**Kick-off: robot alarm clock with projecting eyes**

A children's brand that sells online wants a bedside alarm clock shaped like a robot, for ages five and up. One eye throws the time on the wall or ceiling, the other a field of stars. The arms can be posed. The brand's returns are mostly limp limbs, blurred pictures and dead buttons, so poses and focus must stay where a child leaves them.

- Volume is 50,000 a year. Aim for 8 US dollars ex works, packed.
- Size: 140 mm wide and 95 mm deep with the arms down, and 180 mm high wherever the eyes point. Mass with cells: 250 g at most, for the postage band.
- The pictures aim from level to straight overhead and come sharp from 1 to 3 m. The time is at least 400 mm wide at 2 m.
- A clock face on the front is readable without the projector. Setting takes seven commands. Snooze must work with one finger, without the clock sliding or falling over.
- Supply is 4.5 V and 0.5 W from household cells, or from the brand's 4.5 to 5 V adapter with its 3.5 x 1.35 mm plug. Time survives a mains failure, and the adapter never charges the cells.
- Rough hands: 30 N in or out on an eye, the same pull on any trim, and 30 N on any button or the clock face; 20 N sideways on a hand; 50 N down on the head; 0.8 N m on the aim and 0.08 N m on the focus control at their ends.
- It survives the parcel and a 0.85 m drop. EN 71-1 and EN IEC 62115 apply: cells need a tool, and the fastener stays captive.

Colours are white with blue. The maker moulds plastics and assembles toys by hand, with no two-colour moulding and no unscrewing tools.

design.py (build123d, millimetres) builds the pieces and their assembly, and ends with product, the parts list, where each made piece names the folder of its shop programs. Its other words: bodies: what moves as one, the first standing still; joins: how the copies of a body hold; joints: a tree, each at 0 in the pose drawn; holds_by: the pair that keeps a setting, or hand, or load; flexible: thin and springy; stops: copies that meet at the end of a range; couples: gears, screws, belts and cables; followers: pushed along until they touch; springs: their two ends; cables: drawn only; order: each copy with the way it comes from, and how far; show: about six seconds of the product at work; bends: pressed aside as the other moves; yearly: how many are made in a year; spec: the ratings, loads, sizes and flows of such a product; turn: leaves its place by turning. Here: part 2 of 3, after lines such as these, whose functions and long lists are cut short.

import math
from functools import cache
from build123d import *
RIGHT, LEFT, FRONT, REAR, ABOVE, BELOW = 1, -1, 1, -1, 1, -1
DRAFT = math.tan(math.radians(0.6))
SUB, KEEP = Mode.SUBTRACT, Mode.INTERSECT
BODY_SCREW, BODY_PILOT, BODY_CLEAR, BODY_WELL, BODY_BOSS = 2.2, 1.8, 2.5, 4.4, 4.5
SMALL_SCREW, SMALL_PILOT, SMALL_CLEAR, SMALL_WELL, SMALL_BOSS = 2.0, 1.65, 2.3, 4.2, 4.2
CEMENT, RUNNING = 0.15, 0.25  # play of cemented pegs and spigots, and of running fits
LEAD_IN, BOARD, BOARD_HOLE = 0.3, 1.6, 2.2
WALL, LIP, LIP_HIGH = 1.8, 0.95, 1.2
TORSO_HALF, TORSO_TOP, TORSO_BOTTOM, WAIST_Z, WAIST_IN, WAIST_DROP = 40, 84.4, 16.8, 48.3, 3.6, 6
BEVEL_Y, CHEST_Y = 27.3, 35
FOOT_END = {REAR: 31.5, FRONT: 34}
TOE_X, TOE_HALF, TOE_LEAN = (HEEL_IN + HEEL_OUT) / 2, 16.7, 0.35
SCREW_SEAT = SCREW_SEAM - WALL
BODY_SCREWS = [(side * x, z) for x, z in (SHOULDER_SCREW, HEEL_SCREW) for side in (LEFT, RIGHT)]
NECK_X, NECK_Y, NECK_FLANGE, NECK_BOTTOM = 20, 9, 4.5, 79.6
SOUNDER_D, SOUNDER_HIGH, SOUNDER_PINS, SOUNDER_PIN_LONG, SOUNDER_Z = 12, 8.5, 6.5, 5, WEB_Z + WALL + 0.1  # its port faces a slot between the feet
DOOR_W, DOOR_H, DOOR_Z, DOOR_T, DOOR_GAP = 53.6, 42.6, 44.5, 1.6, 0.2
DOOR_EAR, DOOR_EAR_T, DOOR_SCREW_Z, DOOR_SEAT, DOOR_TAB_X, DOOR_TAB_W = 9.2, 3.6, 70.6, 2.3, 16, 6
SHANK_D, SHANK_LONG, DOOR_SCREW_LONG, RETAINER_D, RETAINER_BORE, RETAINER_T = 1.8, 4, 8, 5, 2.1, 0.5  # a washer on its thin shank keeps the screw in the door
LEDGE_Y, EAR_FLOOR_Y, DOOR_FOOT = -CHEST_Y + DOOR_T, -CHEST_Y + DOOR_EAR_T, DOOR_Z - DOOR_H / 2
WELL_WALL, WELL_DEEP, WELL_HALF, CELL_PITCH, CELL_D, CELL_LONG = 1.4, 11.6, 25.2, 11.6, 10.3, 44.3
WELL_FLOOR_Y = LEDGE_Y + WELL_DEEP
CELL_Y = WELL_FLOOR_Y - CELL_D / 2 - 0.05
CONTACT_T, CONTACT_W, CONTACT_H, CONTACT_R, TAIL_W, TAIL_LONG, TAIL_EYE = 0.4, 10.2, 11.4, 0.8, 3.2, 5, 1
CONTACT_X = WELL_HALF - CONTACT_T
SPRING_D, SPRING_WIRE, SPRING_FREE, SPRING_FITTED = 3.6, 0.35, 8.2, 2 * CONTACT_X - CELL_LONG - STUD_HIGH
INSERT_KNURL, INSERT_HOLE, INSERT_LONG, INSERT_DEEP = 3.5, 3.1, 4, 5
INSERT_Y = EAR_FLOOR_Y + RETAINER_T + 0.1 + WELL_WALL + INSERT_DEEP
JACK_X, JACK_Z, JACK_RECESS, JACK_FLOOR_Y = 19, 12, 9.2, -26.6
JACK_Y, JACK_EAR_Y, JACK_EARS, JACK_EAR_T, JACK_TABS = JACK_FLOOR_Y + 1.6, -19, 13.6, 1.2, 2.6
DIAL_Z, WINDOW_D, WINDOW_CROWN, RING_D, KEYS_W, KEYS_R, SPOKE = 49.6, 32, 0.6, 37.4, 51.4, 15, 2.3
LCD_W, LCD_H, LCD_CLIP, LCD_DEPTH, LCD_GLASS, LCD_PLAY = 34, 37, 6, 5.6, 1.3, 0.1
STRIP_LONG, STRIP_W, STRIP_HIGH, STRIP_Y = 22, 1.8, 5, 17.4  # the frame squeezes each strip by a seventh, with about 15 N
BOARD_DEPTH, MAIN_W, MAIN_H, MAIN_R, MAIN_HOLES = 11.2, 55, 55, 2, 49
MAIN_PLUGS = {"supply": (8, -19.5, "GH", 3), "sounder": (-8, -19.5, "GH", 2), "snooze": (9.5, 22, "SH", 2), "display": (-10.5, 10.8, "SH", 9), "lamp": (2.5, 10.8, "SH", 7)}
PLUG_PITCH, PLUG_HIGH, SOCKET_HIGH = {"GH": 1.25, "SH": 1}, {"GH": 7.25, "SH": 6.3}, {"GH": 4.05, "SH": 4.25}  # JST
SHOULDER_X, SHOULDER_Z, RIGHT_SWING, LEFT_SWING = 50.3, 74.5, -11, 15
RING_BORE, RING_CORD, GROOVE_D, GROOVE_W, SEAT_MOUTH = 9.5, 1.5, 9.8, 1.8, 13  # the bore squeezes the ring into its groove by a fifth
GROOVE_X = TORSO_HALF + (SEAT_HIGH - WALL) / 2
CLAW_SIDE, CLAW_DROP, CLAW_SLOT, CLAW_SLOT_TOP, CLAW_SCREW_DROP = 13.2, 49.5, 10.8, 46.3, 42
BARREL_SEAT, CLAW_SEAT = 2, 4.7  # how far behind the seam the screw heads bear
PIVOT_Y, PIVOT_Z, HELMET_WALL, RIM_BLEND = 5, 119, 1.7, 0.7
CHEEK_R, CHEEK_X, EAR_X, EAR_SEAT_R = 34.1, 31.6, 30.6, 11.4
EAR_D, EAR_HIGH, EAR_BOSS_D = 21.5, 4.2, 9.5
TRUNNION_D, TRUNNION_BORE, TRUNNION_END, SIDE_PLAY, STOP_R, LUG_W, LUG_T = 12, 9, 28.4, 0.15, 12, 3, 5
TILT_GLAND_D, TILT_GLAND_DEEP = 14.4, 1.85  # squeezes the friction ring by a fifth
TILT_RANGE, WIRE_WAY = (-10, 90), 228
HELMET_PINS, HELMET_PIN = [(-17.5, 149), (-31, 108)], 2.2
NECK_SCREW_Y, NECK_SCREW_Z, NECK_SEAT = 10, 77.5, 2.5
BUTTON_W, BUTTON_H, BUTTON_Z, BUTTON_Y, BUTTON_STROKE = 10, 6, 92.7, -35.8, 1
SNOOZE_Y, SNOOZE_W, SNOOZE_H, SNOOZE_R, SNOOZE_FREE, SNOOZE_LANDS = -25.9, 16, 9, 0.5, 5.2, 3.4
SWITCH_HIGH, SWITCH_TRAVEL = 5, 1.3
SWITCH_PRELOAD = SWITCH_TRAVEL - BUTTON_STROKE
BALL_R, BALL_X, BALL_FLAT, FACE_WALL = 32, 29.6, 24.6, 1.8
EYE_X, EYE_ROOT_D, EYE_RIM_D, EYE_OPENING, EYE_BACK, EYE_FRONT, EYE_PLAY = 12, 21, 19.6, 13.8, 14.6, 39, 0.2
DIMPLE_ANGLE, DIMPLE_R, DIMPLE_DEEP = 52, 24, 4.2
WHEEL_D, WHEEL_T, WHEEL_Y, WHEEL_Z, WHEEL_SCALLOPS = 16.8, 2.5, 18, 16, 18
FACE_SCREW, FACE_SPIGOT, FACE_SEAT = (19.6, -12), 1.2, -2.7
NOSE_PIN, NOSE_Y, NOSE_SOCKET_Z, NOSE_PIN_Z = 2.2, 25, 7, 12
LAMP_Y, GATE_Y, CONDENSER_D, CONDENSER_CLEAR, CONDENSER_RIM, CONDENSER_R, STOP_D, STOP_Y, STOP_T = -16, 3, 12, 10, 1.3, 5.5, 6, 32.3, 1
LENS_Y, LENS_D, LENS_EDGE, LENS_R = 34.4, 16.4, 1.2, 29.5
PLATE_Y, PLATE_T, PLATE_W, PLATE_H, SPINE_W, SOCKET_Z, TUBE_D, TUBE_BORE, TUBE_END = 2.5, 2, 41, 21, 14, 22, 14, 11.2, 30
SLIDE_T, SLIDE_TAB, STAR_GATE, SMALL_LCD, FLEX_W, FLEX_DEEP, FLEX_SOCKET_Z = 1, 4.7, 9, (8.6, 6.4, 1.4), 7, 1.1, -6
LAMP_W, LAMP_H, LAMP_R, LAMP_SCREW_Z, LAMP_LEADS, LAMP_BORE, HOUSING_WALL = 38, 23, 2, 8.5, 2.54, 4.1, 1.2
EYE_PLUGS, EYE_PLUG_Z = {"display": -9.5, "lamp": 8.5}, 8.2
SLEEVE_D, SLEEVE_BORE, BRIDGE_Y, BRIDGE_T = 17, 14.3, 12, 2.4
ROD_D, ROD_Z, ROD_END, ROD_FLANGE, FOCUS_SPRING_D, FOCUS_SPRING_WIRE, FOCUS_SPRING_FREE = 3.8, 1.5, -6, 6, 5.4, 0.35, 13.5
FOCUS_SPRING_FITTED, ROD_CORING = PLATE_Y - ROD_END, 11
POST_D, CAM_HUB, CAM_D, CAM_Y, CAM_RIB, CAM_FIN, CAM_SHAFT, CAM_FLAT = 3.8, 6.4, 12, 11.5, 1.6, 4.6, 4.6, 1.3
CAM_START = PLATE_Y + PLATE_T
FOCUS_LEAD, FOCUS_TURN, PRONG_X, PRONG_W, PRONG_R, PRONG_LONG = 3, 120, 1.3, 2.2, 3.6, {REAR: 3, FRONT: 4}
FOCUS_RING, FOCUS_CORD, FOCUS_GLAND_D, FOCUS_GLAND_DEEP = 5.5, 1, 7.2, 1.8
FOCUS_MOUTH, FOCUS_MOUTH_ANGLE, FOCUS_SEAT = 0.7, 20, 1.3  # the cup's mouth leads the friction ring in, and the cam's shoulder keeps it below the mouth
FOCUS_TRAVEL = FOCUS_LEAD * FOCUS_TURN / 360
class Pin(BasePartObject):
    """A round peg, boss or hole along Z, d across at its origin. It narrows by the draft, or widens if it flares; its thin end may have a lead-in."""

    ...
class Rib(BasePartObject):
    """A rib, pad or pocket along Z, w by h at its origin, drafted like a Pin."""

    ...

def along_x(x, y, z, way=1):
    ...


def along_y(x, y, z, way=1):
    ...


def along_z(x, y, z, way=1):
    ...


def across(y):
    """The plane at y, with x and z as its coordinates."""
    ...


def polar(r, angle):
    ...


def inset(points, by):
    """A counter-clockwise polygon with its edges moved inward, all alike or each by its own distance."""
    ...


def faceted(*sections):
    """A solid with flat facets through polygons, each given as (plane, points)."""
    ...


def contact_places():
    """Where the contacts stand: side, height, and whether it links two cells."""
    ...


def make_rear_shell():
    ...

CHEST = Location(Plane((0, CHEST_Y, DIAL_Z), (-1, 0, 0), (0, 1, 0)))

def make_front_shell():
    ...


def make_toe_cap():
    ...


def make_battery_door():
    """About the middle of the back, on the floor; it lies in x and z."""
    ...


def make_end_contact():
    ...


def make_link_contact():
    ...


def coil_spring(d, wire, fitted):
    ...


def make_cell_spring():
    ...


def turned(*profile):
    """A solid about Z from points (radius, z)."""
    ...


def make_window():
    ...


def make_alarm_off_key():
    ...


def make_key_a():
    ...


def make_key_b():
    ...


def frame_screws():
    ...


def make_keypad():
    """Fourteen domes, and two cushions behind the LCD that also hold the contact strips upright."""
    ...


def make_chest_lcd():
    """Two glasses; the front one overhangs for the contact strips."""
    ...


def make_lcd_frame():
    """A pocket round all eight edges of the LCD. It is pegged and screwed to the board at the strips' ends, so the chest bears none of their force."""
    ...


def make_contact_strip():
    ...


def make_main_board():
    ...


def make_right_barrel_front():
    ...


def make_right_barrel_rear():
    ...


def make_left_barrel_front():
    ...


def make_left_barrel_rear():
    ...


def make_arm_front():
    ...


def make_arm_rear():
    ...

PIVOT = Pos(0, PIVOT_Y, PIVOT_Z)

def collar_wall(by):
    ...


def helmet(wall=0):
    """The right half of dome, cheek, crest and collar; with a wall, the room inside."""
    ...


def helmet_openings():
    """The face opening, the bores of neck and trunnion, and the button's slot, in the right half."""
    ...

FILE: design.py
def helmet_half(side):
    """Either half, built as the right one."""
    board_y, flange_z = SNOOZE_Y + BOARD / 2 - 0.1, TORSO_TOP - WALL - 0.25
    shoulder = along_x(BALL_FLAT + SIDE_PLAY, PIVOT_Y, PIVOT_Z)
    with BuildPart() as half:
        # Holder of the snooze board, pin bosses, and the face's bearing: a cup between two stops on the right, a hollow stub on the left
        with Locations(along_x(SNOOZE_FREE, board_y, BUTTON_Z)):
            Rib(BOARD + 2.4, SNOOZE_H + 2.4, 26, flare=True)
        with Locations(along_x(SNOOZE_FREE, board_y, BUTTON_Z - SNOOZE_H / 2 - 2)):
            Rib(1.2, 4, 26, flare=True)
        with Locations(*[along_x(0, y, z) for y, z in HELMET_PINS]):
            Pin(HELMET_PIN + 2.2, 24, flare=True)
        with Locations(shoulder):
            Pin(TILT_GLAND_D + 3 if side == RIGHT else TRUNNION_D + 3, 6, flare=True)
        if side == RIGHT:
            for angle, off in ((TILT_RANGE[0], -1.5 * LUG_T), (TILT_RANGE[1], LUG_T / 2)):
                with Locations(PIVOT * Rot(angle, 0, 0) * along_x(BALL_FLAT + 2 * SIDE_PLAY, STOP_R, off)):
                    Rib(LUG_W, LUG_T, 6, flare=True)
        else:
            with Locations(along_x(BALL_FLAT - FACE_WALL - 0.2, PIVOT_Y, PIVOT_Z)):
                Pin(TRUNNION_D, 8, flare=True, lead_in=True)
        add(helmet(HELMET_WALL / 2), mode=KEEP)
        add(helmet() - helmet(HELMET_WALL))
        # Neck: the front shell traps its flange, the rear shell its dovetail, which slopes like the back bevel
        neck = [(-NECK_Y - 2.6, NECK_BOTTOM), (NECK_Y + NECK_FLANGE, NECK_BOTTOM), (NECK_Y + NECK_FLANGE, flange_z), (NECK_Y, flange_z),
                (NECK_Y, TORSO_TOP + 1.2), (-NECK_Y, TORSO_TOP + 1.2), (-NECK_Y, flange_z), (-NECK_Y - 2.6, flange_z - 2.3)]
        add(faceted((Plane.YZ, neck), (Plane.YZ.offset(NECK_X), inset(neck, DRAFT * NECK_X))))
        with Locations(*[along_x(0, way * NECK_SCREW_Y, NECK_SCREW_Z) for way in (FRONT, REAR)]):
            Pin(SMALL_BOSS + 0.8, NECK_SEAT if side == RIGHT else 8)
            Pin(SMALL_CLEAR if side == RIGHT else SMALL_PILOT, 8, mode=SUB)
        add(helmet_openings(), mode=SUB)
        rim = half.faces().filter_by(GeomType.EXTRUSION).sort_by(SortBy.AREA)[-1]
        fillet([edge for edge in rim.edges() if helmet().shell().distance_to(edge @ 0.5) < 0.01 and (edge @ 0.5).X > 0.1], RIM_BLEND)
        with Locations(along_x(SNOOZE_FREE, board_y, BUTTON_Z)):
            Rib(BOARD + 0.3, SNOOZE_H + 0.3, SNOOZE_W / 2 - SNOOZE_FREE + 0.15, mode=SUB)
            Rib(BOARD, SNOOZE_H - 2, 15, mode=SUB)
        if side == RIGHT:
            with Locations(*[along_x(0, y, z, -1) for y, z in HELMET_PINS]):
                Pin(HELMET_PIN - CEMENT, 3, lead_in=True)
            gland, bearing = TILT_GLAND_D / 2, (TRUNNION_D + RUNNING) / 2
            with Locations(shoulder):
                add(turned((0, 0), (gland + LEAD_IN, 0), (gland, LEAD_IN), (gland, TILT_GLAND_DEEP), (bearing, TILT_GLAND_DEEP),
                           (bearing, TRUNNION_END + SIDE_PLAY - BALL_FLAT), (0, TRUNNION_END + SIDE_PLAY - BALL_FLAT)), mode=SUB)
        else:
            with Locations(*[along_x(0, y, z) for y, z in HELMET_PINS]):
                Pin(HELMET_PIN, 4.5, mode=SUB)
            with Locations(PIVOT * Rot(WIRE_WAY, 0, 0) * along_x(EAR_X - HELMET_WALL - 0.1, TRUNNION_D / 2, 0, -1)):
                Rib(6, 4.4, 8, flare=True, mode=SUB)
            mirror(about=Plane.YZ, mode=Mode.REPLACE)
    return half.part


def make_right_helmet():
    return helmet_half(RIGHT)


def make_left_helmet():
    return helmet_half(LEFT)


def make_ear_cap():
    r, boss, spigot = EAR_D / 2, EAR_BOSS_D / 2, (TRUNNION_BORE - CEMENT) / 2
    with BuildPart() as cap:
        with BuildSketch(Plane.XZ):
            Polygon((0, EAR_HIGH), (boss - 0.3, EAR_HIGH), (boss, EAR_HIGH - 0.6), (r - 2.6, EAR_HIGH - 0.7), (r, 0.7), (r, 0), (r - 1.5, 0), (r - 3.2, EAR_HIGH - 2.3),
                    (spigot + 0.05, EAR_HIGH - 2.3), (spigot, -1.4), (spigot - 0.3, -1.8), (spigot - 1.1, -1.8), (spigot - 1.2, EAR_HIGH - 1.5), (0, EAR_HIGH - 1.5), align=None)  # spigot
        revolve(axis=Axis.Z)
    return cap.part


def make_snooze_button():
    """About the middle of its face."""
    back = SNOOZE_Y - SWITCH_HIGH + SWITCH_PRELOAD - BUTTON_Y
    with BuildPart() as button:
        with Locations((0, back - 1, 0)):  # flange
            Box(BUTTON_W + 2.4, 2, BUTTON_H + 2)
        with Locations((0, -BUTTON_Y, -BUTTON_Z)):
            add(collar_wall(HELMET_WALL + 0.02) + collar_wall(HELMET_WALL + 0.02).mirror(Plane.YZ), mode=KEEP)
        with BuildSketch(across(back - 1)):
            SlotOverall(BUTTON_W, BUTTON_H)
        extrude(amount=back - 1, taper=1)
        fillet(button.edges().group_by(Axis.Y)[0], 1)
        with Locations(*[along_y(x, back, 0, REAR) for x in (-2.7, 2.7)]):  # coring
            Rib(2, 3.4, back - 1.6, mode=SUB)
    return button.part


def make_snooze_board():
    with BuildPart() as board:
        with BuildSketch():
            RectangleRounded(SNOOZE_W, SNOOZE_H, SNOOZE_R)
        extrude(amount=BOARD)
    return board.part


# ---------------------------------------------------------------- face

EYES = [side * EYE_X for side in (LEFT, RIGHT)]


@cache
def ball(wall=0):
    """The face ball with its drafted flats; with a wall, the room inside."""
    flat = BALL_FLAT - wall
    flats = [(x * (flat - DRAFT * abs(z)), z) for x, z in ((1, -40), (1, 0), (1, 40), (-1, 40), (-1, 0), (-1, -40))]
    with BuildPart() as body:
        with BuildSketch(Plane.XY):
            Ellipse(BALL_X - wall, BALL_R - wall)
            Rectangle(2 * flat + 1, BALL_R + 1, align=(Align.CENTER, Align.MAX), mode=KEEP)
        revolve(axis=Axis.X)
        add(faceted((across(-40), flats), (across(40), flats)), mode=KEEP)
    return body.part


def dimple(more=0):
    return Solid.make_sphere(DIMPLE_R + more).moved(Rot(DIMPLE_ANGLE, 0, 0) * Pos(0, BALL_R - DIMPLE_DEEP + DIMPLE_R, 0))


@cache
def face_openings():
    """The bores for both eyes, for the helmet's stub on the left, and through the face's own stub on the right."""
    with BuildPart() as openings:
        with Locations(*[along_y(x, EYE_BACK - 2 * FOCUS_TRAVEL + 15, 0) for x in EYES]):
            Cylinder(EYE_ROOT_D / 2 + EYE_PLAY, 30)
        with Locations(along_x(-BALL_FLAT, 0, 0)):
            Cylinder((TRUNNION_D + RUNNING) / 2, 2 * FACE_WALL + 2)
        with Locations(along_x(BALL_FLAT + 1, 0, 0)):
            Cylinder(TRUNNION_BORE / 2, 7)
    return openings.part


def face_wall():
    """Forehead and chin as one, with the stub that the friction ring sits on."""
    # They part at the eyes' height, behind the barrels; the visor is grey paint, and is left off
    r = TRUNNION_D / 2
    with BuildPart() as wall:
        add(ball() - ball(FACE_WALL))
        with Locations(along_x(0, 0, 0)):
            add(turned((0, BALL_FLAT - 1), (r, BALL_FLAT - 1), (r, TRUNNION_END - 0.5), (r - 0.4, TRUNNION_END), (0, TRUNNION_END + 0.1)))
    return wall.part


def face_screws():
    return [(side * FACE_SCREW[0], FACE_SCREW[1]) for side in (LEFT, RIGHT)]


def face_lip(outer, inner, more=0):
    """The strip of the face's seam that lies between two depths in the wall, round the back and ahead of each trunnion."""
    with BuildSketch() as band:
        for wall, mode in ((outer, Mode.ADD), (inner, SUB)):
            with BuildSketch(mode=mode):
                Ellipse(BALL_X - wall, BALL_R - wall)
                Rectangle(2 * (BALL_FLAT - wall), 2 * BALL_R, mode=KEEP)
        Rectangle(2 * BALL_X, TRUNNION_D + 3 - 2 * more, mode=SUB)
        with Locations((0, EYE_BACK + more)):
            Rectangle(2 * BALL_X, BALL_R, align=(Align.CENTER, Align.MIN), mode=SUB)
    return band.sketch


def spine_socket(side):
    """The socket that takes one end of the twin tube's spine."""
    with BuildPart() as socket:
        with Locations(along_z(0, PLATE_Y + PLATE_T / 2, side * SOCKET_Z, side)):
            Rib(SPINE_W + 3.1, PLATE_T + 4.1, 11, flare=True)
            Rib(SPINE_W + 0.35, PLATE_T + 0.35, 11, mode=SUB)
    return socket.part


def wheel_slot():
    with BuildPart() as slot:
        with Locations(along_z(0, WHEEL_Y + WHEEL_T / 2 - 0.1, WHEEL_Z + WHEEL_D / 2 + 2, BELOW)):
            Rib(WHEEL_D + 2, WHEEL_T + 0.4, WHEEL_D / 2 + 2, flare=True)
        with Locations(along_y(0, WHEEL_Y, WHEEL_Z)):
            Cylinder(WHEEL_D / 2 + 0.3, 4 * WHEEL_T, mode=KEEP)
    return slot.part


def face_boss(x, y):
    with BuildPart() as boss:
        with Locations((x, y, -FACE_SPIGOT)):
            Pin(SMALL_BOSS, 26, flare=True, lead_in=True)
        add(ball(FACE_WALL / 2), mode=KEEP)
    return boss.part


def make_forehead():
    with BuildPart() as shell:
        add(spine_socket(ABOVE))
        with Locations((0, NOSE_Y, NOSE_SOCKET_Z)):  # takes the chin's pin, which ties the seam between the eyes
            Pin(NOSE_PIN + 2.2, 14, flare=True)
        add(dimple(FACE_WALL))
        add(ball(FACE_WALL / 2), mode=KEEP)
        add(face_wall())
        split(bisect_by=Plane.XY, keep=Keep.TOP)
        add(dimple(), mode=SUB)
        add(wheel_slot(), mode=SUB)
        add(face_openings(), mode=SUB)
        # Rebate for the chin's lip, and bosses whose ends are pilots in the chin's
        extrude(face_lip(LIP, FACE_WALL + 0.2, 0.2), amount=LIP_HIGH + 0.1, dir=(0, 0, 1), mode=SUB)
        for x, y in face_screws():
            add(face_boss(x, y))
        with Locations(*[along_z(x, y, -FACE_SPIGOT) for x, y in face_screws()]):
            Pin(SMALL_PILOT, 16, mode=SUB)
        with Locations((0, NOSE_Y, NOSE_SOCKET_Z)):
            Pin(NOSE_PIN + 0.05, 7.5, mode=SUB)
            Cone(NOSE_PIN / 2 + 2 * LEAD_IN, NOSE_PIN / 2, 2 * LEAD_IN, mode=SUB)
    return shell.part


def chin_wells(more=0):
    with BuildPart() as wells:
        with Locations(*[along_z(x, y, FACE_SEAT * (1 - more / 1.5), BELOW) for x, y in face_screws()]):
            Pin(SMALL_WELL + 1.4 * more, 40, flare=True)
    return wells.part


def chin_posts():
    """The spine's socket, the screw wells with their webs to the wall, and the pin behind the nose."""
    with BuildPart() as posts:
        add(spine_socket(BELOW))
        add(chin_wells(1.5))
        with Locations(*[along_z(math.copysign(BALL_FLAT - 2, x), y, 0, BELOW) for x, y in face_screws()]):
            Rib(2.4, 3.6, 24, flare=True)
        with Locations(along_z(0, NOSE_Y, NOSE_PIN_Z, BELOW)):
            Pin(NOSE_PIN - CEMENT, 34, flare=True, lead_in=True)
        with Locations(along_z(0, NOSE_Y + 3.5, 0, BELOW)):
            Rib(1, 7, 20, flare=True)
        add(ball(FACE_WALL / 2), mode=KEEP)
    return posts.part


def make_chin():
    with BuildPart() as shell:
        add(face_wall())
        split(bisect_by=Plane.XY, keep=Keep.BOTTOM)
        add(chin_posts())
        # Lip, stop lug, and the seats of the forehead's bosses
        extrude(face_lip(LIP + 0.05, FACE_WALL - 0.03), amount=LIP_HIGH, dir=(0, 0, 1))
        with Locations(along_z(BALL_FLAT + 0.4, STOP_R, 0, BELOW)):
            Rib(2.4, LUG_W, LUG_T)
        add(chin_wells(), mode=SUB)
        with Locations(*[along_z(x, y, -FACE_SPIGOT) for x, y in face_screws()]):
            Pin(SMALL_BOSS + 0.1, FACE_SPIGOT, flare=True, mode=SUB)
            Cylinder(SMALL_CLEAR / 2, 4, mode=SUB)
        add(face_openings(), mode=SUB)
    return shell.part


def make_eye_barrel():
    """Along Z, measured from the pivot."""
    root, rim, hole, lens, bore = EYE_ROOT_D / 2, EYE_RIM_D / 2, EYE_OPENING / 2, LENS_Y + LENS_EDGE, (SLEEVE_D + CEMENT) / 2
    with BuildPart() as barrel:
        with BuildSketch(Plane.XZ) as profile:
            Polygon((root, EYE_BACK), (root - 0.15, EYE_FRONT - 10), (rim, EYE_FRONT), (hole + 0.3, EYE_FRONT), (hole, lens), (bore - DRAFT * (lens - BRIDGE_Y), lens),
                    (bore - DRAFT * (EYE_BACK + 0.5 - BRIDGE_Y), EYE_BACK + 0.5), (bore + 0.4, EYE_BACK), align=None)
            fillet(profile.vertices().group_by(Axis.Y)[-1], 1.1)
        revolve(axis=Axis.Z)
    return barrel.part


def make_lens():
    clear = EYE_OPENING / 2 - 0.2
    sag = LENS_R - math.sqrt(LENS_R ** 2 - clear ** 2)
    with BuildPart() as lens:
        with BuildSketch(Plane.XZ):
            with BuildLine():
                RadiusArc((0, LENS_EDGE + sag), (clear, LENS_EDGE), LENS_R)
                Polyline((clear, LENS_EDGE), (LENS_D / 2 - 0.1, LENS_EDGE), (LENS_D / 2 - 0.1, 0), (clear, 0))
                RadiusArc((clear, 0), (0, -sag), LENS_R)
                Line((0, -sag), (0, LENS_EDGE + sag))
            make_face()
        revolve(axis=Axis.Z)
    return lens.part


def prong_faces():
    """Where the rear prong's front and the front prong's back lie: the spring holds the front one on the cam's rib."""
    lean = FOCUS_LEAD * math.atan2(PRONG_X - PRONG_W / 2, CAM_D / 2) / (2 * math.pi)
    return CAM_Y - CAM_RIB / 2 - RUNNING + lean, CAM_Y + CAM_RIB / 2 - lean


def make_lens_carrier():
    """Two sleeves on a bridge, each with a stop behind its lens; the prongs that the focus cam drives, and the rod for the spring."""
    deck, tip = WHEEL_Z - CAM_D / 2 - 0.4, WHEEL_Z - PRONG_R
    with BuildPart() as carrier:
        with Locations(*[along_y(x, BRIDGE_Y, 0) for x in EYES]):
            Pin(SLEEVE_D, LENS_Y - BRIDGE_Y)
        with BuildSketch(across(BRIDGE_Y)):
            Polygon((-7, -5), (7, -5), (9, 6), (4, deck), (-4, deck), (-9, 6), align=None)
        extrude(amount=-BRIDGE_T)
        with Locations(*[along_y(x, BRIDGE_Y, 0) for x in EYES]):
            Pin(SLEEVE_BORE, STOP_Y - BRIDGE_Y, mode=SUB)
        with Locations(*[along_y(x, STOP_Y + STOP_T, 0) for x in EYES]):
            Pin(EYE_OPENING, LENS_Y - STOP_Y, flare=True, mode=SUB)
            Cylinder(STOP_D / 2, 4 * STOP_T, mode=SUB)
        with Locations(along_y(0, ROD_END, ROD_Z)):
            Pin(ROD_D, BRIDGE_Y - ROD_END, flare=True, lead_in=True)
            Pin(SMALL_PILOT, 7, mode=SUB)
        with Locations(along_y(0, BRIDGE_Y + BRIDGE_T, ROD_Z, REAR)):
            Pin(ROD_D - 1.6, ROD_CORING, mode=SUB)
        for side, face in zip((REAR, FRONT), prong_faces()):
            with Locations(along_y(0, BRIDGE_Y, deck - 1.35, side)):
                Rib(2 * PRONG_X + PRONG_W + 0.8, 2.6, abs(face - BRIDGE_Y) + PRONG_LONG[side])
            with Locations(along_y(side * PRONG_X, face, (tip + deck - 0.5) / 2, side)):
                Rib(PRONG_W, tip - deck + 0.5, PRONG_LONG[side])
    return carrier.part


def helical_rib(inner, outer, low, high, start, end):
    """A rib that winds about Z by the focus lead, between two angles; low and high hold at angle 0."""
    plane = Plane.XZ.rotated((0, 0, start))
    rise = FOCUS_LEAD * start / 360
    section = Face(Wire.make_polygon([plane.from_local_coords((r, z + rise)) for r, z in ((inner, low), (outer, low), (outer, high), (inner, high))]))
    path = Edge.make_helix(FOCUS_LEAD, FOCUS_LEAD * (end - start) / 360, outer, (0, 0, rise)).rotate(Axis.Z, start)
    return Solid.sweep(section, path, is_frenet=True)


def cam_fin():
    """Half the angle of the fin that meets the prongs at both ends of the wheel's turn."""
    return 180 - FOCUS_TURN - math.degrees(math.atan2(PRONG_X + PRONG_W / 2, PRONG_R))


def make_focus_cam():
    """Along Z, measured from the pivot; X points at the prongs."""
    fin, tip = cam_fin(), WHEEL_Y + WHEEL_T - 0.2
    bore, seat, hub, shaft = (POST_D + RUNNING) / 2, FOCUS_RING / 2 + 0.05, CAM_HUB / 2, CAM_SHAFT / 2
    step = CAM_START + FOCUS_SEAT
    with BuildPart() as cam:
        add(turned((bore, CAM_START), (seat - 0.2, CAM_START), (seat, CAM_START + 0.2), (seat, step), (hub - 0.06, step), (hub, CAM_Y), (hub - 0.1, WHEEL_Y), (shaft, WHEEL_Y),
                   (shaft, tip - LEAD_IN), (shaft - LEAD_IN, tip), (0, tip), (0, WHEEL_Y - 1.5), (bore - DRAFT * (WHEEL_Y - 1.5 - CAM_START), WHEEL_Y - 1.5)))
        add(helical_rib(CAM_HUB / 2 - 0.4, CAM_D / 2, CAM_Y - CAM_RIB / 2, CAM_Y + CAM_RIB / 2, fin - 182, 182 - fin))
        with BuildSketch(Plane.XZ.rotated((0, 0, 180 - fin))):
            with Locations((hub - 0.5, CAM_Y)):
                Rectangle(CAM_D / 2 + 0.6 - hub, CAM_FIN, align=(Align.MIN, Align.CENTER))
        revolve(axis=Axis.Z, revolution_arc=2 * fin)
        with Locations((CAM_FLAT, 0, WHEEL_Y)):
            Box(2, CAM_SHAFT, WHEEL_T, align=(Align.MIN, Align.CENTER, Align.MIN), mode=SUB)
    return cam.part


def make_focus_wheel():
    with BuildPart() as wheel:
        with BuildSketch() as rim:
            Circle(WHEEL_D / 2)
            with PolarLocations(WHEEL_D / 2 + 0.7, WHEEL_SCALLOPS):
                Circle(1.2, mode=SUB)
        extrude(amount=WHEEL_T)
        with BuildSketch():  # it slips onto the cam's flat, and the forehead's slot keeps it there
            Circle(CAM_SHAFT / 2 + 0.06)
            with Locations((CAM_FLAT + 0.06, 0)):
                Rectangle(2, CAM_SHAFT, align=(Align.MIN, Align.CENTER), mode=SUB)
        extrude(amount=WHEEL_T, mode=SUB)
    return wheel.part


TIME_EYE, STAR_EYE = EYES


def make_focus_spring():
    return coil_spring(FOCUS_SPRING_D, FOCUS_SPRING_WIRE, FOCUS_SPRING_FITTED)


def lamp_screws(y):
    return [along_y(0, y, way * LAMP_SCREW_Z) for way in (ABOVE, BELOW)]


def gate_pockets():
    """Open seats in the back of the plate for the condensers, the small LCD with its flex tail, and the slide with its tab."""
    lcd_w, lcd_h, lcd_t = SMALL_LCD
    with BuildPart() as pockets:
        with Locations(*[along_y(x, GATE_Y, 0, REAR) for x in EYES]):
            Pin(CONDENSER_D + 0.2, 1, flare=True)
        rows = [(GATE_Y - 0.1, LCD_PLAY + LEAD_IN), (GATE_Y + LEAD_IN, LCD_PLAY + 0.02), (GATE_Y + lcd_t + 0.05, LCD_PLAY)]
        corners = [(TIME_EYE + x * lcd_w / 2, z * lcd_h / 2) for x, z in ((1, -1), (1, 1), (-1, 1), (-1, -1))]
        add(faceted(*[(across(y), inset(corners, -more)) for y, more in rows]))
        with Locations(along_y(TIME_EYE, PLATE_Y + FLEX_DEEP, -PLATE_H / 3, REAR)):
            Rib(FLEX_W + 0.4, PLATE_H / 2, FLEX_DEEP + 0.5, flare=True)
        with Locations(along_y(STAR_EYE, GATE_Y + SLIDE_T + 0.05, 0, REAR)):
            Pin(TUBE_BORE - 0.1, SLIDE_T + 0.3, flare=True)
        with Locations(along_y(STAR_EYE, GATE_Y + SLIDE_T + 0.05, 0.8 - TUBE_BORE / 2, REAR)):
            Rib(SLIDE_TAB + 0.2, 4, SLIDE_T + 1, flare=True)
    return pockets.part


def make_twin_tube():
    """Both light tubes on one plate, with the post for the focus cam, the cup for its friction ring, and two posts for the lamp board."""
    front, (lcd_w, lcd_h, lcd_t) = PLATE_Y + PLATE_T, SMALL_LCD
    gland, land = FOCUS_GLAND_D / 2, FOCUS_GLAND_DEEP - FOCUS_MOUTH
    mouth = gland + FOCUS_MOUTH * math.tan(math.radians(FOCUS_MOUTH_ANGLE))
    with BuildPart() as tube:
        with BuildSketch(across(PLATE_Y)):
            Ellipse(BALL_X - FACE_WALL - 0.4, math.sqrt((BALL_R - FACE_WALL) ** 2 - front ** 2) - 0.1)
            Rectangle(SPINE_W, 2 * BALL_R, mode=KEEP)
            RectangleRounded(PLATE_W, PLATE_H, 4)
        extrude(amount=-PLATE_T)
        with Locations(*[along_y(x, front, 0) for x in EYES]):
            Pin(TUBE_D + 0.2, TUBE_END - front, lead_in=True)
            Pin(TUBE_D + 2.2, 0.6)
        with Locations(*[along_y(side * (SPINE_W / 2 - 0.9), front, 0) for side in (LEFT, RIGHT)]):
            Rib(1.4, 2 * SOCKET_Z - 1, 3)
        with Locations(along_y(0, front, WHEEL_Z)):
            Pin(FOCUS_GLAND_D + 2.4, FOCUS_GLAND_DEEP)
            add(turned((0, 0), (gland, 0), (gland + DRAFT * land, land), (mouth, FOCUS_GLAND_DEEP), (0, FOCUS_GLAND_DEEP)), mode=SUB)
            Pin(POST_D, WHEEL_Y - 2 - front, lead_in=True)
        with Locations(*lamp_screws(LAMP_Y)):
            Pin(SMALL_BOSS, PLATE_Y - LAMP_Y, flare=True, lead_in=True)
            Pin(SMALL_PILOT, 7, mode=SUB)
        with Locations(*lamp_screws(front - ROD_CORING)):
            Pin(SMALL_BOSS - 2, ROD_CORING, flare=True, mode=SUB)
        with Locations(along_y(0, PLATE_Y, ROD_Z)):
            Pin(ROD_D + 0.7, PLATE_T, flare=True, mode=SUB)
        with Locations(*[along_y(x, GATE_Y + lcd_t + 1, 0) for x in EYES]):
            Pin(TUBE_BORE, TUBE_END, flare=True, mode=SUB)
        add(gate_pockets(), mode=SUB)
        with Locations(along_y(TIME_EYE, GATE_Y, 0)):
            Box(lcd_w - 1, lcd_h - 1.2, 8, mode=SUB)
        with Locations(along_y(STAR_EYE, GATE_Y, 0)):
            Cylinder(STAR_GATE / 2, 8, mode=SUB)
    return tube.part


def lamp_cone(wall):
    """The room between a lamp and its condenser, along Z from the pivot; with a wall, the cone round it."""
    lamp, seat, rim = LAMP_BORE / 2 + wall, CONDENSER_D / 2 + 0.1 + wall, GATE_Y - CONDENSER_RIM - 0.05
    if wall:
        return turned((0, LAMP_Y), (lamp, LAMP_Y), (seat - 0.03, rim - wall), (seat, PLATE_Y), (0, PLATE_Y))
    return turned((0, LAMP_Y), (lamp, LAMP_Y), (CONDENSER_CLEAR / 2 + 0.2, rim), (seat, rim), (seat + 0.2, PLATE_Y), (0, PLATE_Y))


def make_lamp_housing():
    """Two cones that keep each lamp's light to its own eye and hold the condensers on the gates. It slips over the twin tube's posts, and the lamp board clamps it."""
    with BuildPart() as housing:
        with BuildSketch(across(PLATE_Y)):
            SlotCenterToCenter(2 * LAMP_SCREW_Z, SMALL_BOSS + 4, rotation=90)
            Rectangle(2 * EYE_X, CONDENSER_D)
        extrude(amount=1.5)
        with Locations(*[along_y(x, 0, 0) for x in EYES]):
            add(lamp_cone(HOUSING_WALL))
            add(lamp_cone(0), mode=SUB)
        with Locations(*lamp_screws(PLATE_Y)):
            Cylinder(SMALL_BOSS / 2 + DRAFT * (PLATE_Y - LAMP_Y) + 0.08, 4, mode=SUB)
        with Locations(along_y(0, PLATE_Y, ROD_Z)):
            Cylinder(ROD_FLANGE / 2 + 0.3, 4, mode=SUB)
    return housing.part


def make_condenser():
    """A paraboloid toward the lamp; its flat, at z = 0, holds the slide or LCD in its gate."""
    r, clear = CONDENSER_D / 2, CONDENSER_CLEAR / 2
    crown = CONDENSER_RIM + clear ** 2 / (2 * CONDENSER_R)
    with BuildPart() as condenser:
        with BuildSketch(Plane.XZ):
            with BuildLine():
                Polyline((0, crown), (0, 0), (r, 0), (r - 0.05, CONDENSER_RIM), (clear, CONDENSER_RIM))
                Bezier((clear, CONDENSER_RIM), (clear / 2, crown), (0, crown))
            make_face()
        revolve(axis=Axis.Z)
    return condenser.part


def slide_outline():
    with BuildSketch() as outline:
        Circle(TUBE_BORE / 2 - 0.15)
        with Locations((0, TUBE_BORE / 2 - 1)):
            RectangleRounded(SLIDE_TAB, 4, 0.5)
    return outline.sketch


def make_star_slide():
    """A clear disc whose tab keeps it upright."""
    # Its front is printed black but for the moon and stars; the print is left off
    with BuildPart() as slide:
        extrude(slide_outline(), amount=SLIDE_T)
    return slide.part


def make_lamp_board():
    with BuildPart() as board:
        with BuildSketch():
            RectangleRounded(LAMP_W, LAMP_H, LAMP_R)
            with Locations((0, LAMP_SCREW_Z), (0, -LAMP_SCREW_Z)):
                Circle(BOARD_HOLE / 2, mode=SUB)
            with Locations(*[(x + way * LAMP_LEADS / 2, 0) for x in EYES for way in (LEFT, RIGHT)]):
                Circle(0.45, mode=SUB)
        extrude(amount=BOARD)
    return board.part


# ---------------------------------------------------------------- bought parts

def cross_recess(d, top):
    with BuildPart() as recess:
        with Locations((0, 0, top)):
            with PolarLocations(0, 2, angular_range=180):
                Box(d, 0.25 * d, 0.8 * d)
    return recess.part


@cache
def make_tapping_screw(d, length):
    with BuildPart() as screw:
        add(turned((0, -length), (0.1 * d, -length), (d / 2, 0.8 * d - length), (d / 2, 0), (0.95 * d, 0), (0.95 * d, 0.48 * d), (0.64 * d, 0.83 * d), (0, 0.83 * d)))
        add(cross_recess(d, 0.83 * d), mode=SUB)
    return screw.part


def make_flanged_screw(length):
    with BuildPart() as screw:
        add(make_tapping_screw(SMALL_SCREW, length))
        Cylinder(ROD_FLANGE / 2, 0.5, align=(Align.CENTER, Align.CENTER, Align.MIN))
    return screw.part


def make_door_screw():
    tip = -DOOR_SCREW_LONG
    with BuildPart() as screw:
        add(turned((0, tip), (0.95, tip), (1.25, tip + 0.3), (1.25, -SHANK_LONG), (SHANK_D / 2, -SHANK_LONG), (SHANK_D / 2, 0), (2.5, 0), (2.5, 0.94), (1.45, 2.1), (0, 2.1)))
        add(cross_recess(2.5, 2.1), mode=SUB)
    return screw.part


def make_retaining_washer():
    """The door screw's thread is driven through it once; it then stays on the shank."""
    return turned((RETAINER_BORE / 2, 0), (RETAINER_D / 2, 0), (RETAINER_D / 2, RETAINER_T), (RETAINER_BORE / 2, RETAINER_T))


def make_door_insert():
    # The knurl's teeth, which lie melted into the boss, are left out
    return turned((1.25, 0), (1.25, -INSERT_LONG), (INSERT_HOLE / 2, -INSERT_LONG), (INSERT_HOLE / 2, 0))


def make_o_ring(bore, cord=RING_CORD):
    with BuildPart() as ring:
        Torus((bore + cord) / 2, cord / 2)
    return ring.part


def make_cell():
    r = CELL_D / 2
    return turned((0, 0), (r - 0.4, 0), (r, 0.5), (r, 42.6), (r - 0.4, 43.1), (1.85, 43.1), (1.85, CELL_LONG), (0, CELL_LONG))


def make_jack():
    """For a 3.5 x 1.35 barrel plug; its mouth lies at z = 0."""
    ears = JACK_EAR_Y - JACK_Y
    with BuildPart() as jack:
        Box(6, 7.4, 11, align=(Align.CENTER, Align.CENTER, Align.MIN))
        with BuildSketch(Plane.XY.offset(ears)):
            SlotCenterToCenter(JACK_EARS, 4.4, rotation=90)
            with Locations((0, JACK_EARS / 2), (0, -JACK_EARS / 2)):
                Circle(1.1, mode=SUB)
        extrude(amount=JACK_EAR_T)
        with Locations(*[(0, y, 12.5) for y in (-JACK_TABS, JACK_TABS)]):
            Box(2, 0.4, 3)
        Cylinder(1.9, 18, mode=SUB)
        with Locations((0, 0, 5.2)):
            Cylinder(0.65, 8)
    return jack.part


def make_sounder():
    """A closed case with its port at +z."""
    r = SOUNDER_D / 2
    with BuildPart() as sounder:
        add(turned((0, 0), (r, 0), (r, SOUNDER_HIGH), (1, SOUNDER_HIGH), (1, SOUNDER_HIGH - 1), (0, SOUNDER_HIGH - 1)))
        with Locations(*[(side * SOUNDER_PINS / 2, 0, -SOUNDER_PIN_LONG / 2) for side in (LEFT, RIGHT)]):
            Cylinder(0.3, SOUNDER_PIN_LONG)
    return sounder.part


def make_lamp():
    with BuildPart() as lamp:
        add(turned((0, 0), (1.9, 0), (1.9, 1), (1.5, 1), (1.5, 3.7), (0, 3.7)))
        with Locations((0, 0, 3.7)):
            Sphere(1.5)
        with Locations(*[(way * LAMP_LEADS / 2, 0, -1.2) for way in (LEFT, RIGHT)]):
            Box(0.5, 0.5, 2.4)
    return lamp.part


def make_projection_lcd():
    with BuildPart() as lcd:
        Box(*SMALL_LCD, align=(Align.CENTER, Align.CENTER, Align.MIN))
    return lcd.part


def make_switch_body():
    with BuildPart() as body:
        Box(6.1, 6, SWITCH_HIGH - SWITCH_TRAVEL, align=(Align.CENTER, Align.CENTER, Align.MIN))
        with Locations((0, 0, 2.7 - SWITCH_TRAVEL)):
            Cylinder(1.75, SWITCH_HIGH, align=(Align.CENTER, Align.CENTER, Align.MIN), mode=SUB)
    return body.part


def make_switch_plunger():
    return turned((0, 2.7), (1.7, 2.7), (1.7, SWITCH_HIGH), (0, SWITCH_HIGH))


def make_plug(series, ways):
    """A JST top-entry socket with its plug; the GH is latched."""
    on_board = (Align.CENTER, Align.CENTER, Align.MIN)
    with BuildPart() as plug:
        if series == "SH":
            Box(ways + 2, 2.9, SOCKET_HIGH[series], align=on_board)
            Box(ways + 1, 2.6, PLUG_HIGH[series], align=on_board)
        else:
            long = PLUG_PITCH[series] * ways + 3.25
            Box(long, 4.25, SOCKET_HIGH[series], align=on_board)
            with Locations((0, 0.3, 0)):
                Box(long - 2, 3.2, PLUG_HIGH[series], align=on_board)
            with Locations((0, -1.7, 5.6)):
                Box(2.6, 0.8, 2.4)
    return plug.part

def make_side_plug(ways):
    """A JST SH side-entry socket with its plug, which points to +y."""
    with BuildPart() as plug:
        with Locations((0, -1.7, 1.45)):
            Box(ways + 2, SOCKET_HIGH["SH"], 2.9, align=(Align.CENTER, Align.MIN, Align.CENTER))
            Box(ways + 1, PLUG_HIGH["SH"], 2.6, align=(Align.CENTER, Align.MIN, Align.CENTER))
    return plug.part


def make_flex_socket():
    """A flip-lock socket for a flex of 13 ways at 0.5; its mouth faces -y."""
    with BuildPart() as socket:
        with Locations((0, 1.2, 0)):
            Box(FLEX_W + 3.1, 5.6, 2, align=(Align.CENTER, Align.MAX, Align.MIN))
        with Locations((0, -4.4, 1)):
            Box(FLEX_W + 0.2, 6, 0.4, mode=SUB)
    return socket.part


# ---------------------------------------------------------------- places

RIGHT_ARM = Pos(SHOULDER_X, 0, SHOULDER_Z) * Rot(RIGHT_SWING, 0, 0)
LEFT_ARM = Pos(-SHOULDER_X, 0, SHOULDER_Z) * Rot(LEFT_SWING, 0, 0)
MAIN = along_y(0, CHEST_Y - BOARD_DEPTH, DIAL_Z, REAR)
LAMPS = PIVOT * along_y(0, LAMP_Y, 0, REAR)
SNOOZE = along_y(0, SNOOZE_Y, BUTTON_Z, REAR)
CAM = PIVOT * Location(Plane((0, 0, WHEEL_Z), (0, 0, -1), (0, 1, 0)))
CELL_ENDS = [(LEFT, DOOR_Z + CELL_PITCH), (RIGHT, DOOR_Z), (LEFT, DOOR_Z - CELL_PITCH)]  # the side of each minus pole
CONTACTS = [(link, Location(Plane((side * WELL_HALF, WELL_FLOOR_Y, z), (0, 0, -side), (-side, 0, 0)))) for side, z, link in contact_places()]

if __name__ == "__main__":
    toe, key_a, key_b, strip = make_toe_cap(), make_key_a(), make_key_b(), make_contact_strip()
    end_contact, link_contact, spring, cell = make_end_contact(), make_link_contact(), make_cell_spring(), make_cell()
    arm_front, arm_rear, shoulder_ring, ear = make_arm_front(), make_arm_rear(), make_o_ring(RING_BORE), make_ear_cap()
    eye, lens, condenser, lamp = make_eye_barrel(), make_lens(), make_condenser(), make_lamp()
    short_screw, long_screw, claw_screw = (make_tapping_screw(SMALL_SCREW, length) for length in (6, 8, 10))
    body_screw = make_tapping_screw(BODY_SCREW, 9.5)
    plug_at = {name: MAIN * Pos(x, y, BOARD) * make_plug(series, ways) for name, (x, y, series, ways) in MAIN_PLUGS.items()}
    eye_plug_at = {name: LAMPS * Pos(x, EYE_PLUG_Z, BOARD) * make_side_plug(MAIN_PLUGS[name][3]) for name, x in EYE_PLUGS.items()}
    assembly = Compound(children=[
        Location() * make_front_shell(),  # Front shell-1
        Location() * make_rear_shell(),  # Rear shell-1
        *[along_y(x, SCREW_SEAT, z, REAR) * body_screw for x, z in BODY_SCREWS],  # Body screw
        *[Pos(side * TOE_X, FOOT_END[FRONT], 0) * toe for side in (LEFT, RIGHT)],  # Toe cap
        Pos(0, -CHEST_Y, 0) * make_battery_door(),  # Battery door-1
        along_y(0, -CHEST_Y + DOOR_SEAT, DOOR_SCREW_Z, REAR) * make_door_screw(),  # Door screw-1
        along_y(0, EAR_FLOOR_Y + 0.1, DOOR_SCREW_Z) * make_retaining_washer(),  # Retaining washer-1
        along_y(0, INSERT_Y, DOOR_SCREW_Z) * make_door_insert(),  # Door insert-1
        *[place * end_contact for link, place in CONTACTS if not link],  # End contact
        *[place * link_contact for link, place in CONTACTS if link],  # Link contact
        *[along_x(side * CONTACT_X, CELL_Y, z, -side) * spring for side, z in CELL_ENDS],  # Cell spring
        *[along_x(side * (CONTACT_X - SPRING_FITTED), CELL_Y, z, -side) * cell for side, z in CELL_ENDS],  # Cell
        along_y(JACK_X, JACK_Y, JACK_Z) * make_jack(),  # DC jack-1
        *[along_y(JACK_X, JACK_EAR_Y + JACK_EAR_T, JACK_Z + way * JACK_EARS / 2) * short_screw for way in (ABOVE, BELOW)],  # Jack screw
        along_z(0, 0, SOUNDER_Z + SOUNDER_HIGH, BELOW) * make_sounder(),  # Sounder-1
        CHEST * make_window(),  # Window-1
        CHEST * make_alarm_off_key(),  # Alarm off key-1
        *[CHEST * Rot(0, 0, turn) * key_a for turn in (90, 180, 270)],  # Key A
        *[CHEST * Rot(0, 0, turn) * key_b for turn in (90, 180, 270)],  # Key B
        CHEST * make_lcd_frame(),  # LCD frame-1
        CHEST * Pos(0, 0, -LCD_DEPTH) * make_chest_lcd(),  # Chest LCD-1
        CHEST * Pos(0, 0, -BOARD_DEPTH) * make_keypad(),  # Keypad-1
        *[CHEST * Pos(0, way * STRIP_Y, -BOARD_DEPTH) * strip for way in (ABOVE, BELOW)],  # Contact strip
        MAIN * make_main_board(),  # Main board-1
        *[MAIN * Pos(0, 0, BOARD) * corner * long_screw for corner in GridLocations(MAIN_HOLES, MAIN_HOLES, 2, 2)],  # Board screw
        *[MAIN * Pos(0, 0, BOARD) * corner * short_screw for corner in frame_screws()],  # Frame screw
        plug_at["supply"],  # Supply plug-1
        plug_at["sounder"],  # Sounder plug-1
        plug_at["snooze"],  # Snooze plug-1
        plug_at["display"],  # Display plug-1
        plug_at["lamp"],  # Lamp plug-1
        RIGHT_ARM * make_right_barrel_front(),  # Right barrel front-1
        RIGHT_ARM * make_right_barrel_rear(),  # Right barrel rear-1
        LEFT_ARM * make_left_barrel_front(),  # Left barrel front-1
        LEFT_ARM * make_left_barrel_rear(),  # Left barrel rear-1
        *[arm * arm_front for arm in (RIGHT_ARM, LEFT_ARM)],  # Arm front
        *[arm * arm_rear for arm in (RIGHT_ARM, LEFT_ARM)],  # Arm rear
        *[arm * along_y(0, -BARREL_SEAT, 0, REAR) * long_screw for arm in (RIGHT_ARM, LEFT_ARM)],  # Barrel screw
        *[arm * along_y(0, -CLAW_SEAT, -CLAW_SCREW_DROP, REAR) * claw_screw for arm in (RIGHT_ARM, LEFT_ARM)],  # Claw screw
        *[along_x(side * GROOVE_X, 0, SHOULDER_Z) * shoulder_ring for side in (RIGHT, LEFT)],  # Shoulder ring
        Location() * make_right_helmet(),  # Right helmet-1
        Location() * make_left_helmet(),  # Left helmet-1
        *[along_x(NECK_SEAT, way * NECK_SCREW_Y, NECK_SCREW_Z) * long_screw for way in (FRONT, REAR)],  # Neck screw
        *[PIVOT * along_x(side * EAR_X, 0, 0, side) * ear for side in (RIGHT, LEFT)],  # Ear cap
        PIVOT * along_x(BALL_FLAT + SIDE_PLAY + TILT_GLAND_DEEP - RING_CORD / 2, 0, 0) * make_o_ring(TRUNNION_D),  # Tilt ring-1
        Pos(0, BUTTON_Y, BUTTON_Z) * make_snooze_button(),  # Snooze button-1
        SNOOZE * Pos(0, 0, -BOARD) * make_snooze_board(),  # Snooze board-1
        SNOOZE * make_switch_body(),  # Snooze switch-1
        SNOOZE * Pos(0, 0, -SWITCH_PRELOAD) * make_switch_plunger(),  # Switch plunger-1
        PIVOT * make_forehead(),  # Forehead-1
        PIVOT * make_chin(),  # Chin-1
        *[PIVOT * along_z(x, y, FACE_SEAT, BELOW) * long_screw for x, y in face_screws()],  # Face screw
        PIVOT * make_twin_tube(),  # Twin tube-1
        PIVOT * along_y(TIME_EYE, GATE_Y, 0) * make_projection_lcd(),  # Projection LCD-1
        PIVOT * along_y(STAR_EYE, GATE_Y, 0) * make_star_slide(),  # Star slide-1
        *[PIVOT * along_y(x, GATE_Y, 0, REAR) * condenser for x in EYES],  # Condenser
        PIVOT * make_lamp_housing(),  # Lamp housing-1
        LAMPS * make_lamp_board(),  # Lamp board-1
        PIVOT * along_y(TIME_EYE, LAMP_Y, 0) * lamp,  # Green lamp-1
        PIVOT * along_y(STAR_EYE, LAMP_Y, 0) * lamp,  # White lamp-1
        eye_plug_at["display"],  # Head display plug-1
        eye_plug_at["lamp"],  # Head lamp plug-1
        LAMPS * Pos(TIME_EYE, FLEX_SOCKET_Z, BOARD) * make_flex_socket(),  # Flex socket-1
        *[LAMPS * Pos(0, way * LAMP_SCREW_Z, BOARD) * short_screw for way in (ABOVE, BELOW)],  # Lamp screw
        PIVOT * make_lens_carrier(),  # Lens carrier-1
        PIVOT * along_y(0, ROD_END, ROD_Z) * make_focus_spring(),  # Focus spring-1
        PIVOT * along_y(0, ROD_END, ROD_Z, REAR) * make_flanged_screw(6),  # Rod screw-1
        *[PIVOT * along_y(x, LENS_Y, 0) * lens for x in EYES],  # Lens
        *[PIVOT * along_y(x, 0, 0) * eye for x in EYES],  # Eye barrel
        CAM * Pos(0, 0, CAM_START + FOCUS_SEAT / 2) * make_o_ring(FOCUS_RING, FOCUS_CORD),  # Focus ring-1
        CAM * make_focus_cam(),  # Focus cam-1
        CAM * Pos(0, 0, WHEEL_Y) * make_focus_wheel(),  # Focus wheel-1
    ])


# ---------------------------------------------------------------- product

WHITE, BLUE, BLACK = "#f1f0ec plastic", "#1546b8 plastic", "black plastic"
X, Y, Z, MINUS_X, MINUS_Y, MINUS_Z = [1, 0, 0], [0, 1, 0], [0, 0, 1], [-1, 0, 0], [0, -1, 0], [0, 0, -1]
KEYS = {"alarm off": "Alarm off key-1", "alarm set": "Key A-1", "time set": "Key B-1", "image": "Key A-2", "time": "Key B-2", "down": "Key A-3", "up": "Key B-3"}
PLUGS = [f"{name.capitalize()} plug-1" for name in MAIN_PLUGS]
LAMP_PLUGS = [f"Head {name} plug-1" for name in EYE_PLUGS] + ["Flex socket-1"]
SWITCH = "light-force long-travel push switch 6 x 6 x 5, 1.3 travel, 0.4 N, 15 V 20 mA"


def made(name, material, finish):
    return {name: {"folder": name.lower().replace(" ", "_"), "material": material, "finish": finish}}


def copies(name, count):
    return [f"{name}-{k + 1}" for k in range(count)]


def put(names, way=None, travel=15):
    step = {"put": [names] if isinstance(names, str) else names}
    return step | {"from": way, "travel": travel} if way else step


def arm_copies(side, k):
    return [f"{side} barrel front-1", f"{side} barrel rear-1", f"Arm front-{k}", f"Arm rear-{k}", f"Barrel screw-{k}", f"Claw screw-{k}", f"Shoulder ring-{k}"]


def arm_group(side, k, swing, inward):
    front, rear, arm_front, arm_rear, barrel_screw, claw_screw, ring = arm_copies(side, k)
    back = [0, *polar(1, 180 + swing)]
    return {"group": f"{side} arm", "steps": [put(front), put(arm_front, back), put(arm_rear, back), put(claw_screw, back), put(rear, back), put(barrel_screw, back, 22), put(ring, inward, 8)]}


def plug_point(name, pitches=0):
    x, z, series, _ = MAIN_PLUGS[name]
    return ["torso", [x + pitches * PLUG_PITCH[series], CHEST_Y - BOARD_DEPTH - BOARD - PLUG_HIGH[series], DIAL_Z + z + 0.3], Y]


def in_face(x, y, z, way):
    return ["face", [x, PIVOT_Y + y, PIVOT_Z + z], way]


def wire(colour, d, *points):
    return {"d": d, "finish": f"{colour} plastic", "through": list(points)}


def service_loop(x, y, z, way):
    """A bight of slack, above or below, which lets the chest come 40 off before its plugs are drawn."""
    return [["torso", [x, y - 6, z - 6 * way], [0, 0, way]], ["torso", [x, y, z], Y], ["torso", [x, y + 6, z - 6 * way], [0, 0, -way]]]


def head_bundle(plug, colour, side):
    """From the lamp board over the lamp housing, through the left trunnion, under the ear's seat and down the neck to the main board."""
    out, aside, start, x = polar(1, WIRE_WAY), polar(0.9 * side, WIRE_WAY - 90), EYE_PLUGS[plug], MAIN_PLUGS[plug][0]
    in_gap = lambda x, r: [x, PIVOT_Y + r * out[0] + aside[0], PIVOT_Z + r * out[1] + aside[1]]
    return wire(colour, 1.5,
                in_face(start, LAMP_Y - BOARD - 1.45, EYE_PLUG_Z - 1.7 + PLUG_HIGH["SH"], Z), in_face(start - 3, -12.5 + side, 18.5, [-0.6, 0.8, 0]),
                in_face(-16.5, -3.5 - side, 13, [-0.5, 0.2, -0.8]), ["torso", in_gap(-22.5, -0.5), [-0.7, -0.1, -0.7]],
                ["torso", in_gap(-26.6, 7.2), [-0.1, *out]], ["torso", in_gap(-26.8, 17), [0, *out]],
                ["torso", [-21, -9 - side, 93], [0.7, 0.4, -0.6]], ["torso", [-13.5, -2 - side, 82], MINUS_Z], *service_loop((x - 13.5) / 2, -3, 43, BELOW), plug_point(plug))


def jack_tab(way, across_by=0, heading=Y):
    """The upper tab is the sleeve's, the lower the pin's."""
    return ["torso", [JACK_X + across_by, JACK_Y + 14, JACK_Z + way * JACK_TABS], heading]


def contact_tail(side, z):
    return ["torso", [side * (CONTACT_X + CONTACT_T / 2), WELL_FLOOR_Y + TAIL_LONG, z], Y]


product = {
    "name": "Robot projection alarm clock",
    "yearly": 50000,
    "pieces": {
        **{k: v for name in ("Front shell", "Rear shell", "Battery door", "Right helmet", "Left helmet", "Chin", "Arm front", "Arm rear") for k, v in made(name, "ABS", WHITE).items()},
        **{k: v for name in ("Toe cap", "Alarm off key", "Key A", "Key B", "Right barrel front", "Right barrel rear", "Left barrel front", "Left barrel rear",
                             "Ear cap", "Snooze button", "Forehead", "Eye barrel", "Focus wheel") for k, v in made(name, "ABS", BLUE).items()},
        **made("Twin tube", "ABS", BLACK), **made("Lens carrier", "ABS", BLACK), **made("Lamp housing", "ABS", BLACK), **made("LCD frame", "ABS", BLACK),
        **made("Focus cam", "acetal (POM)", "white plastic"), **made("Focus spring", "stainless steel 304", "stainless steel"),
        **made("Window", "acrylic", "clear"), **made("Lens", "acrylic", "clear"), **made("Condenser", "acrylic", "clear"),
        **made("Star slide", "PET", "clear"), **made("Keypad", "silicone", "light grey rubber"),
        **made("End contact", "brass C260", "nickel"), **made("Link contact", "brass C260", "nickel"), **made("Cell spring", "spring steel", "nickel"),
        **made("Main board", "FR4", "green plastic"), **made("Lamp board", "FR4", "green plastic"), **made("Snooze board", "FR4", "green plastic"),
        "Body screw": {"bought": "TAPPING 2.2x9.5"},
        **{name: {"bought": "TAPPING 2x8"} for name in ("Board screw", "Barrel screw", "Neck screw", "Face screw")},
        "Claw screw": {"bought": "TAPPING 2x10"},
        **{name: {"bought": "TAPPING 2x6"} for name in ("Jack screw", "Lamp screw", "Frame screw")},
        "Rod screw": {"bought": "flanged pan-head screw for plastics 2 x 6, flange 6", "finish": "zinc steel", "material": "cold-heading steel C10C", "grams": 0.3,
                      "threads": [{"male": True, "d": SMALL_SCREW, "pitch": -0.8, "from": [0, 0, 0], "to": [0, 0, -6]}]},
        "Door screw": {"bought": "captive pan-head screw M2.5 x 8, neck 1.8 x 4, cross recess", "finish": "zinc steel", "material": "cold-heading steel C10C", "grams": 0.4,
                       "threads": [{"male": True, "d": 2.5, "pitch": 0.45, "from": [0, 0, -SHANK_LONG], "to": [0, 0, -DOOR_SCREW_LONG]}]},
        "Retaining washer": {"bought": "nylon retaining washer for M2.5, 5 x 0.5", "finish": "white plastic", "material": "PA6", "grams": 0.01, "flexible": True},
        "Door insert": {"bought": f"heat-set insert M2.5 x {INSERT_LONG}, knurl {INSERT_KNURL}, for a hole of {INSERT_HOLE}", "finish": "brass", "material": "brass C360", "grams": 0.1,
                        "threads": [{"male": False, "d": 2.5, "pitch": 0.45, "from": [0, 0, 0], "to": [0, 0, -INSERT_LONG]}]},
        "Shoulder ring": {"bought": "ORING 9.5x1.5"},
        "Tilt ring": {"bought": "ORING 12x1.5"},
        "Focus ring": {"bought": "ORING 5.5x1"},
        "Cell": {"bought": "CELL AAA"},
        "DC jack": {"bought": "DC jack 3.5 x 1.35 with two ears, 12 V 1 A", "finish": BLACK, "material": "PBT-GF30", "grams": 1},
        "Sounder": {"bought": "magnetic buzzer 12 x 8.5, 42 ohm, 3 to 5 V, 2 kHz, 85 dB", "finish": BLACK, "material": "PBT-GF30", "grams": 1.6},
        "Chest LCD": {"bought": "reflective segment LCD glass 34 x 37, 3 V, 1/4 duty", "finish": "#8b9179 plastic", "material": "glass", "grams": 7},
        "Projection LCD": {"bought": "negative segment LCD glass 8.6 x 6.4 with flex tail, 3 V, 1/4 duty", "finish": "dark grey plastic", "material": "glass", "grams": 0.3},
        "Contact strip": {"bought": "sponge-sided elastomer connector strip 22 x 5 x 1.8", "finish": "pink rubber", "material": "silicone", "grams": 0.2},
        "Green lamp": {"bought": "green LED, 3 mm, 60 deg, 3 V 20 mA", "finish": "green plastic", "material": "acrylic", "grams": 0.1},
        "White lamp": {"bought": "white LED, 3 mm, 60 deg, 3 V 20 mA", "finish": "clear", "material": "acrylic", "grams": 0.1},
        "Snooze switch": {"bought": SWITCH, "finish": BLACK, "material": "PBT-GF30", "grams": 0.2},
        "Switch plunger": {"bought": SWITCH, "finish": BLACK, "material": "PBT-GF30", "grams": 0.05},
        **{f"{name.capitalize()} plug": {"bought": f"JST {series} socket with keyed plug, {ways} ways, 1 A", "finish": "ivory plastic", "material": "PBT-GF30", "grams": 0.3}
           for name, (_, _, series, ways) in MAIN_PLUGS.items()},
        **{f"Head {name} plug": {"bought": f"JST SH side-entry socket with keyed plug, {MAIN_PLUGS[name][3]} ways, 1 A", "finish": "ivory plastic", "material": "PBT-GF30", "grams": 0.3} for name in EYE_PLUGS},
        "Flex socket": {"bought": "flip-lock FPC socket, 13 ways at 0.5, 0.5 A", "finish": "ivory plastic", "material": "PBT-GF30", "grams": 0.2},
    },
    "bodies": {
        "torso": ["Front shell-1", "Rear shell-1"],
        "right arm": arm_copies("Right", 1),
        "left arm": arm_copies("Left", 2),
        "face": ["Forehead-1", "Chin-1", *copies("Face screw", 2), "Twin tube-1", "Projection LCD-1", "Star slide-1", *copies("Condenser", 2),
                 "Lamp housing-1", "Lamp board-1", "Green lamp-1", "White lamp-1", *LAMP_PLUGS, *copies("Lamp screw", 2), "Focus spring-1", "Tilt ring-1"],
        "eyes": ["Lens carrier-1", "Rod screw-1", *copies("Lens", 2), *copies("Eye barrel", 2)],
        "wheel": ["Focus cam-1", "Focus wheel-1", "Focus ring-1"],
        "snooze button": ["Snooze button-1"],
        "plunger": ["Switch plunger-1"],
        **{f"{name} key": [copy] for name, copy in KEYS.items()},
    },
    "joins": [
        ["Window-1", "Front shell-1", "weld"],  # ultrasonic; the ridge that melts on its flange is left out
        ["Door insert-1", "Rear shell-1", "press"],  # knurled and melted in
        ["Right helmet-1", "Left helmet-1", "glue"],  # at the two pins; the head unplugs, and is changed as a whole
        ["Forehead-1", "Chin-1", "glue"],  # at the pin behind the nose; two screws close the rest of the seam
        ["Ear cap-1", "Right helmet-1", "glue"], ["Ear cap-2", "Left helmet-1", "glue"],
        *[[toe, "Front shell-1", "glue"] for toe in copies("Toe cap", 2)],
        *[[barrel, "Lens carrier-1", "glue"] for barrel in copies("Eye barrel", 2)],
        *[[copy, "Rear shell-1", "glue"] for copy in ("Sounder-1", *copies("End contact", 2), *copies("Link contact", 2))],
        ["Cell spring-1", "Link contact-1", "solder"], ["Cell spring-2", "Link contact-2", "solder"], ["Cell spring-3", "End contact-2", "solder"],
        ["Green lamp-1", "Lamp board-1", "solder"], ["White lamp-1", "Lamp board-1", "solder"], ["Snooze switch-1", "Snooze board-1", "solder"],
        *[[plug, "Main board-1", "solder"] for plug in PLUGS], *[[plug, "Lamp board-1", "solder"] for plug in LAMP_PLUGS],
    ],
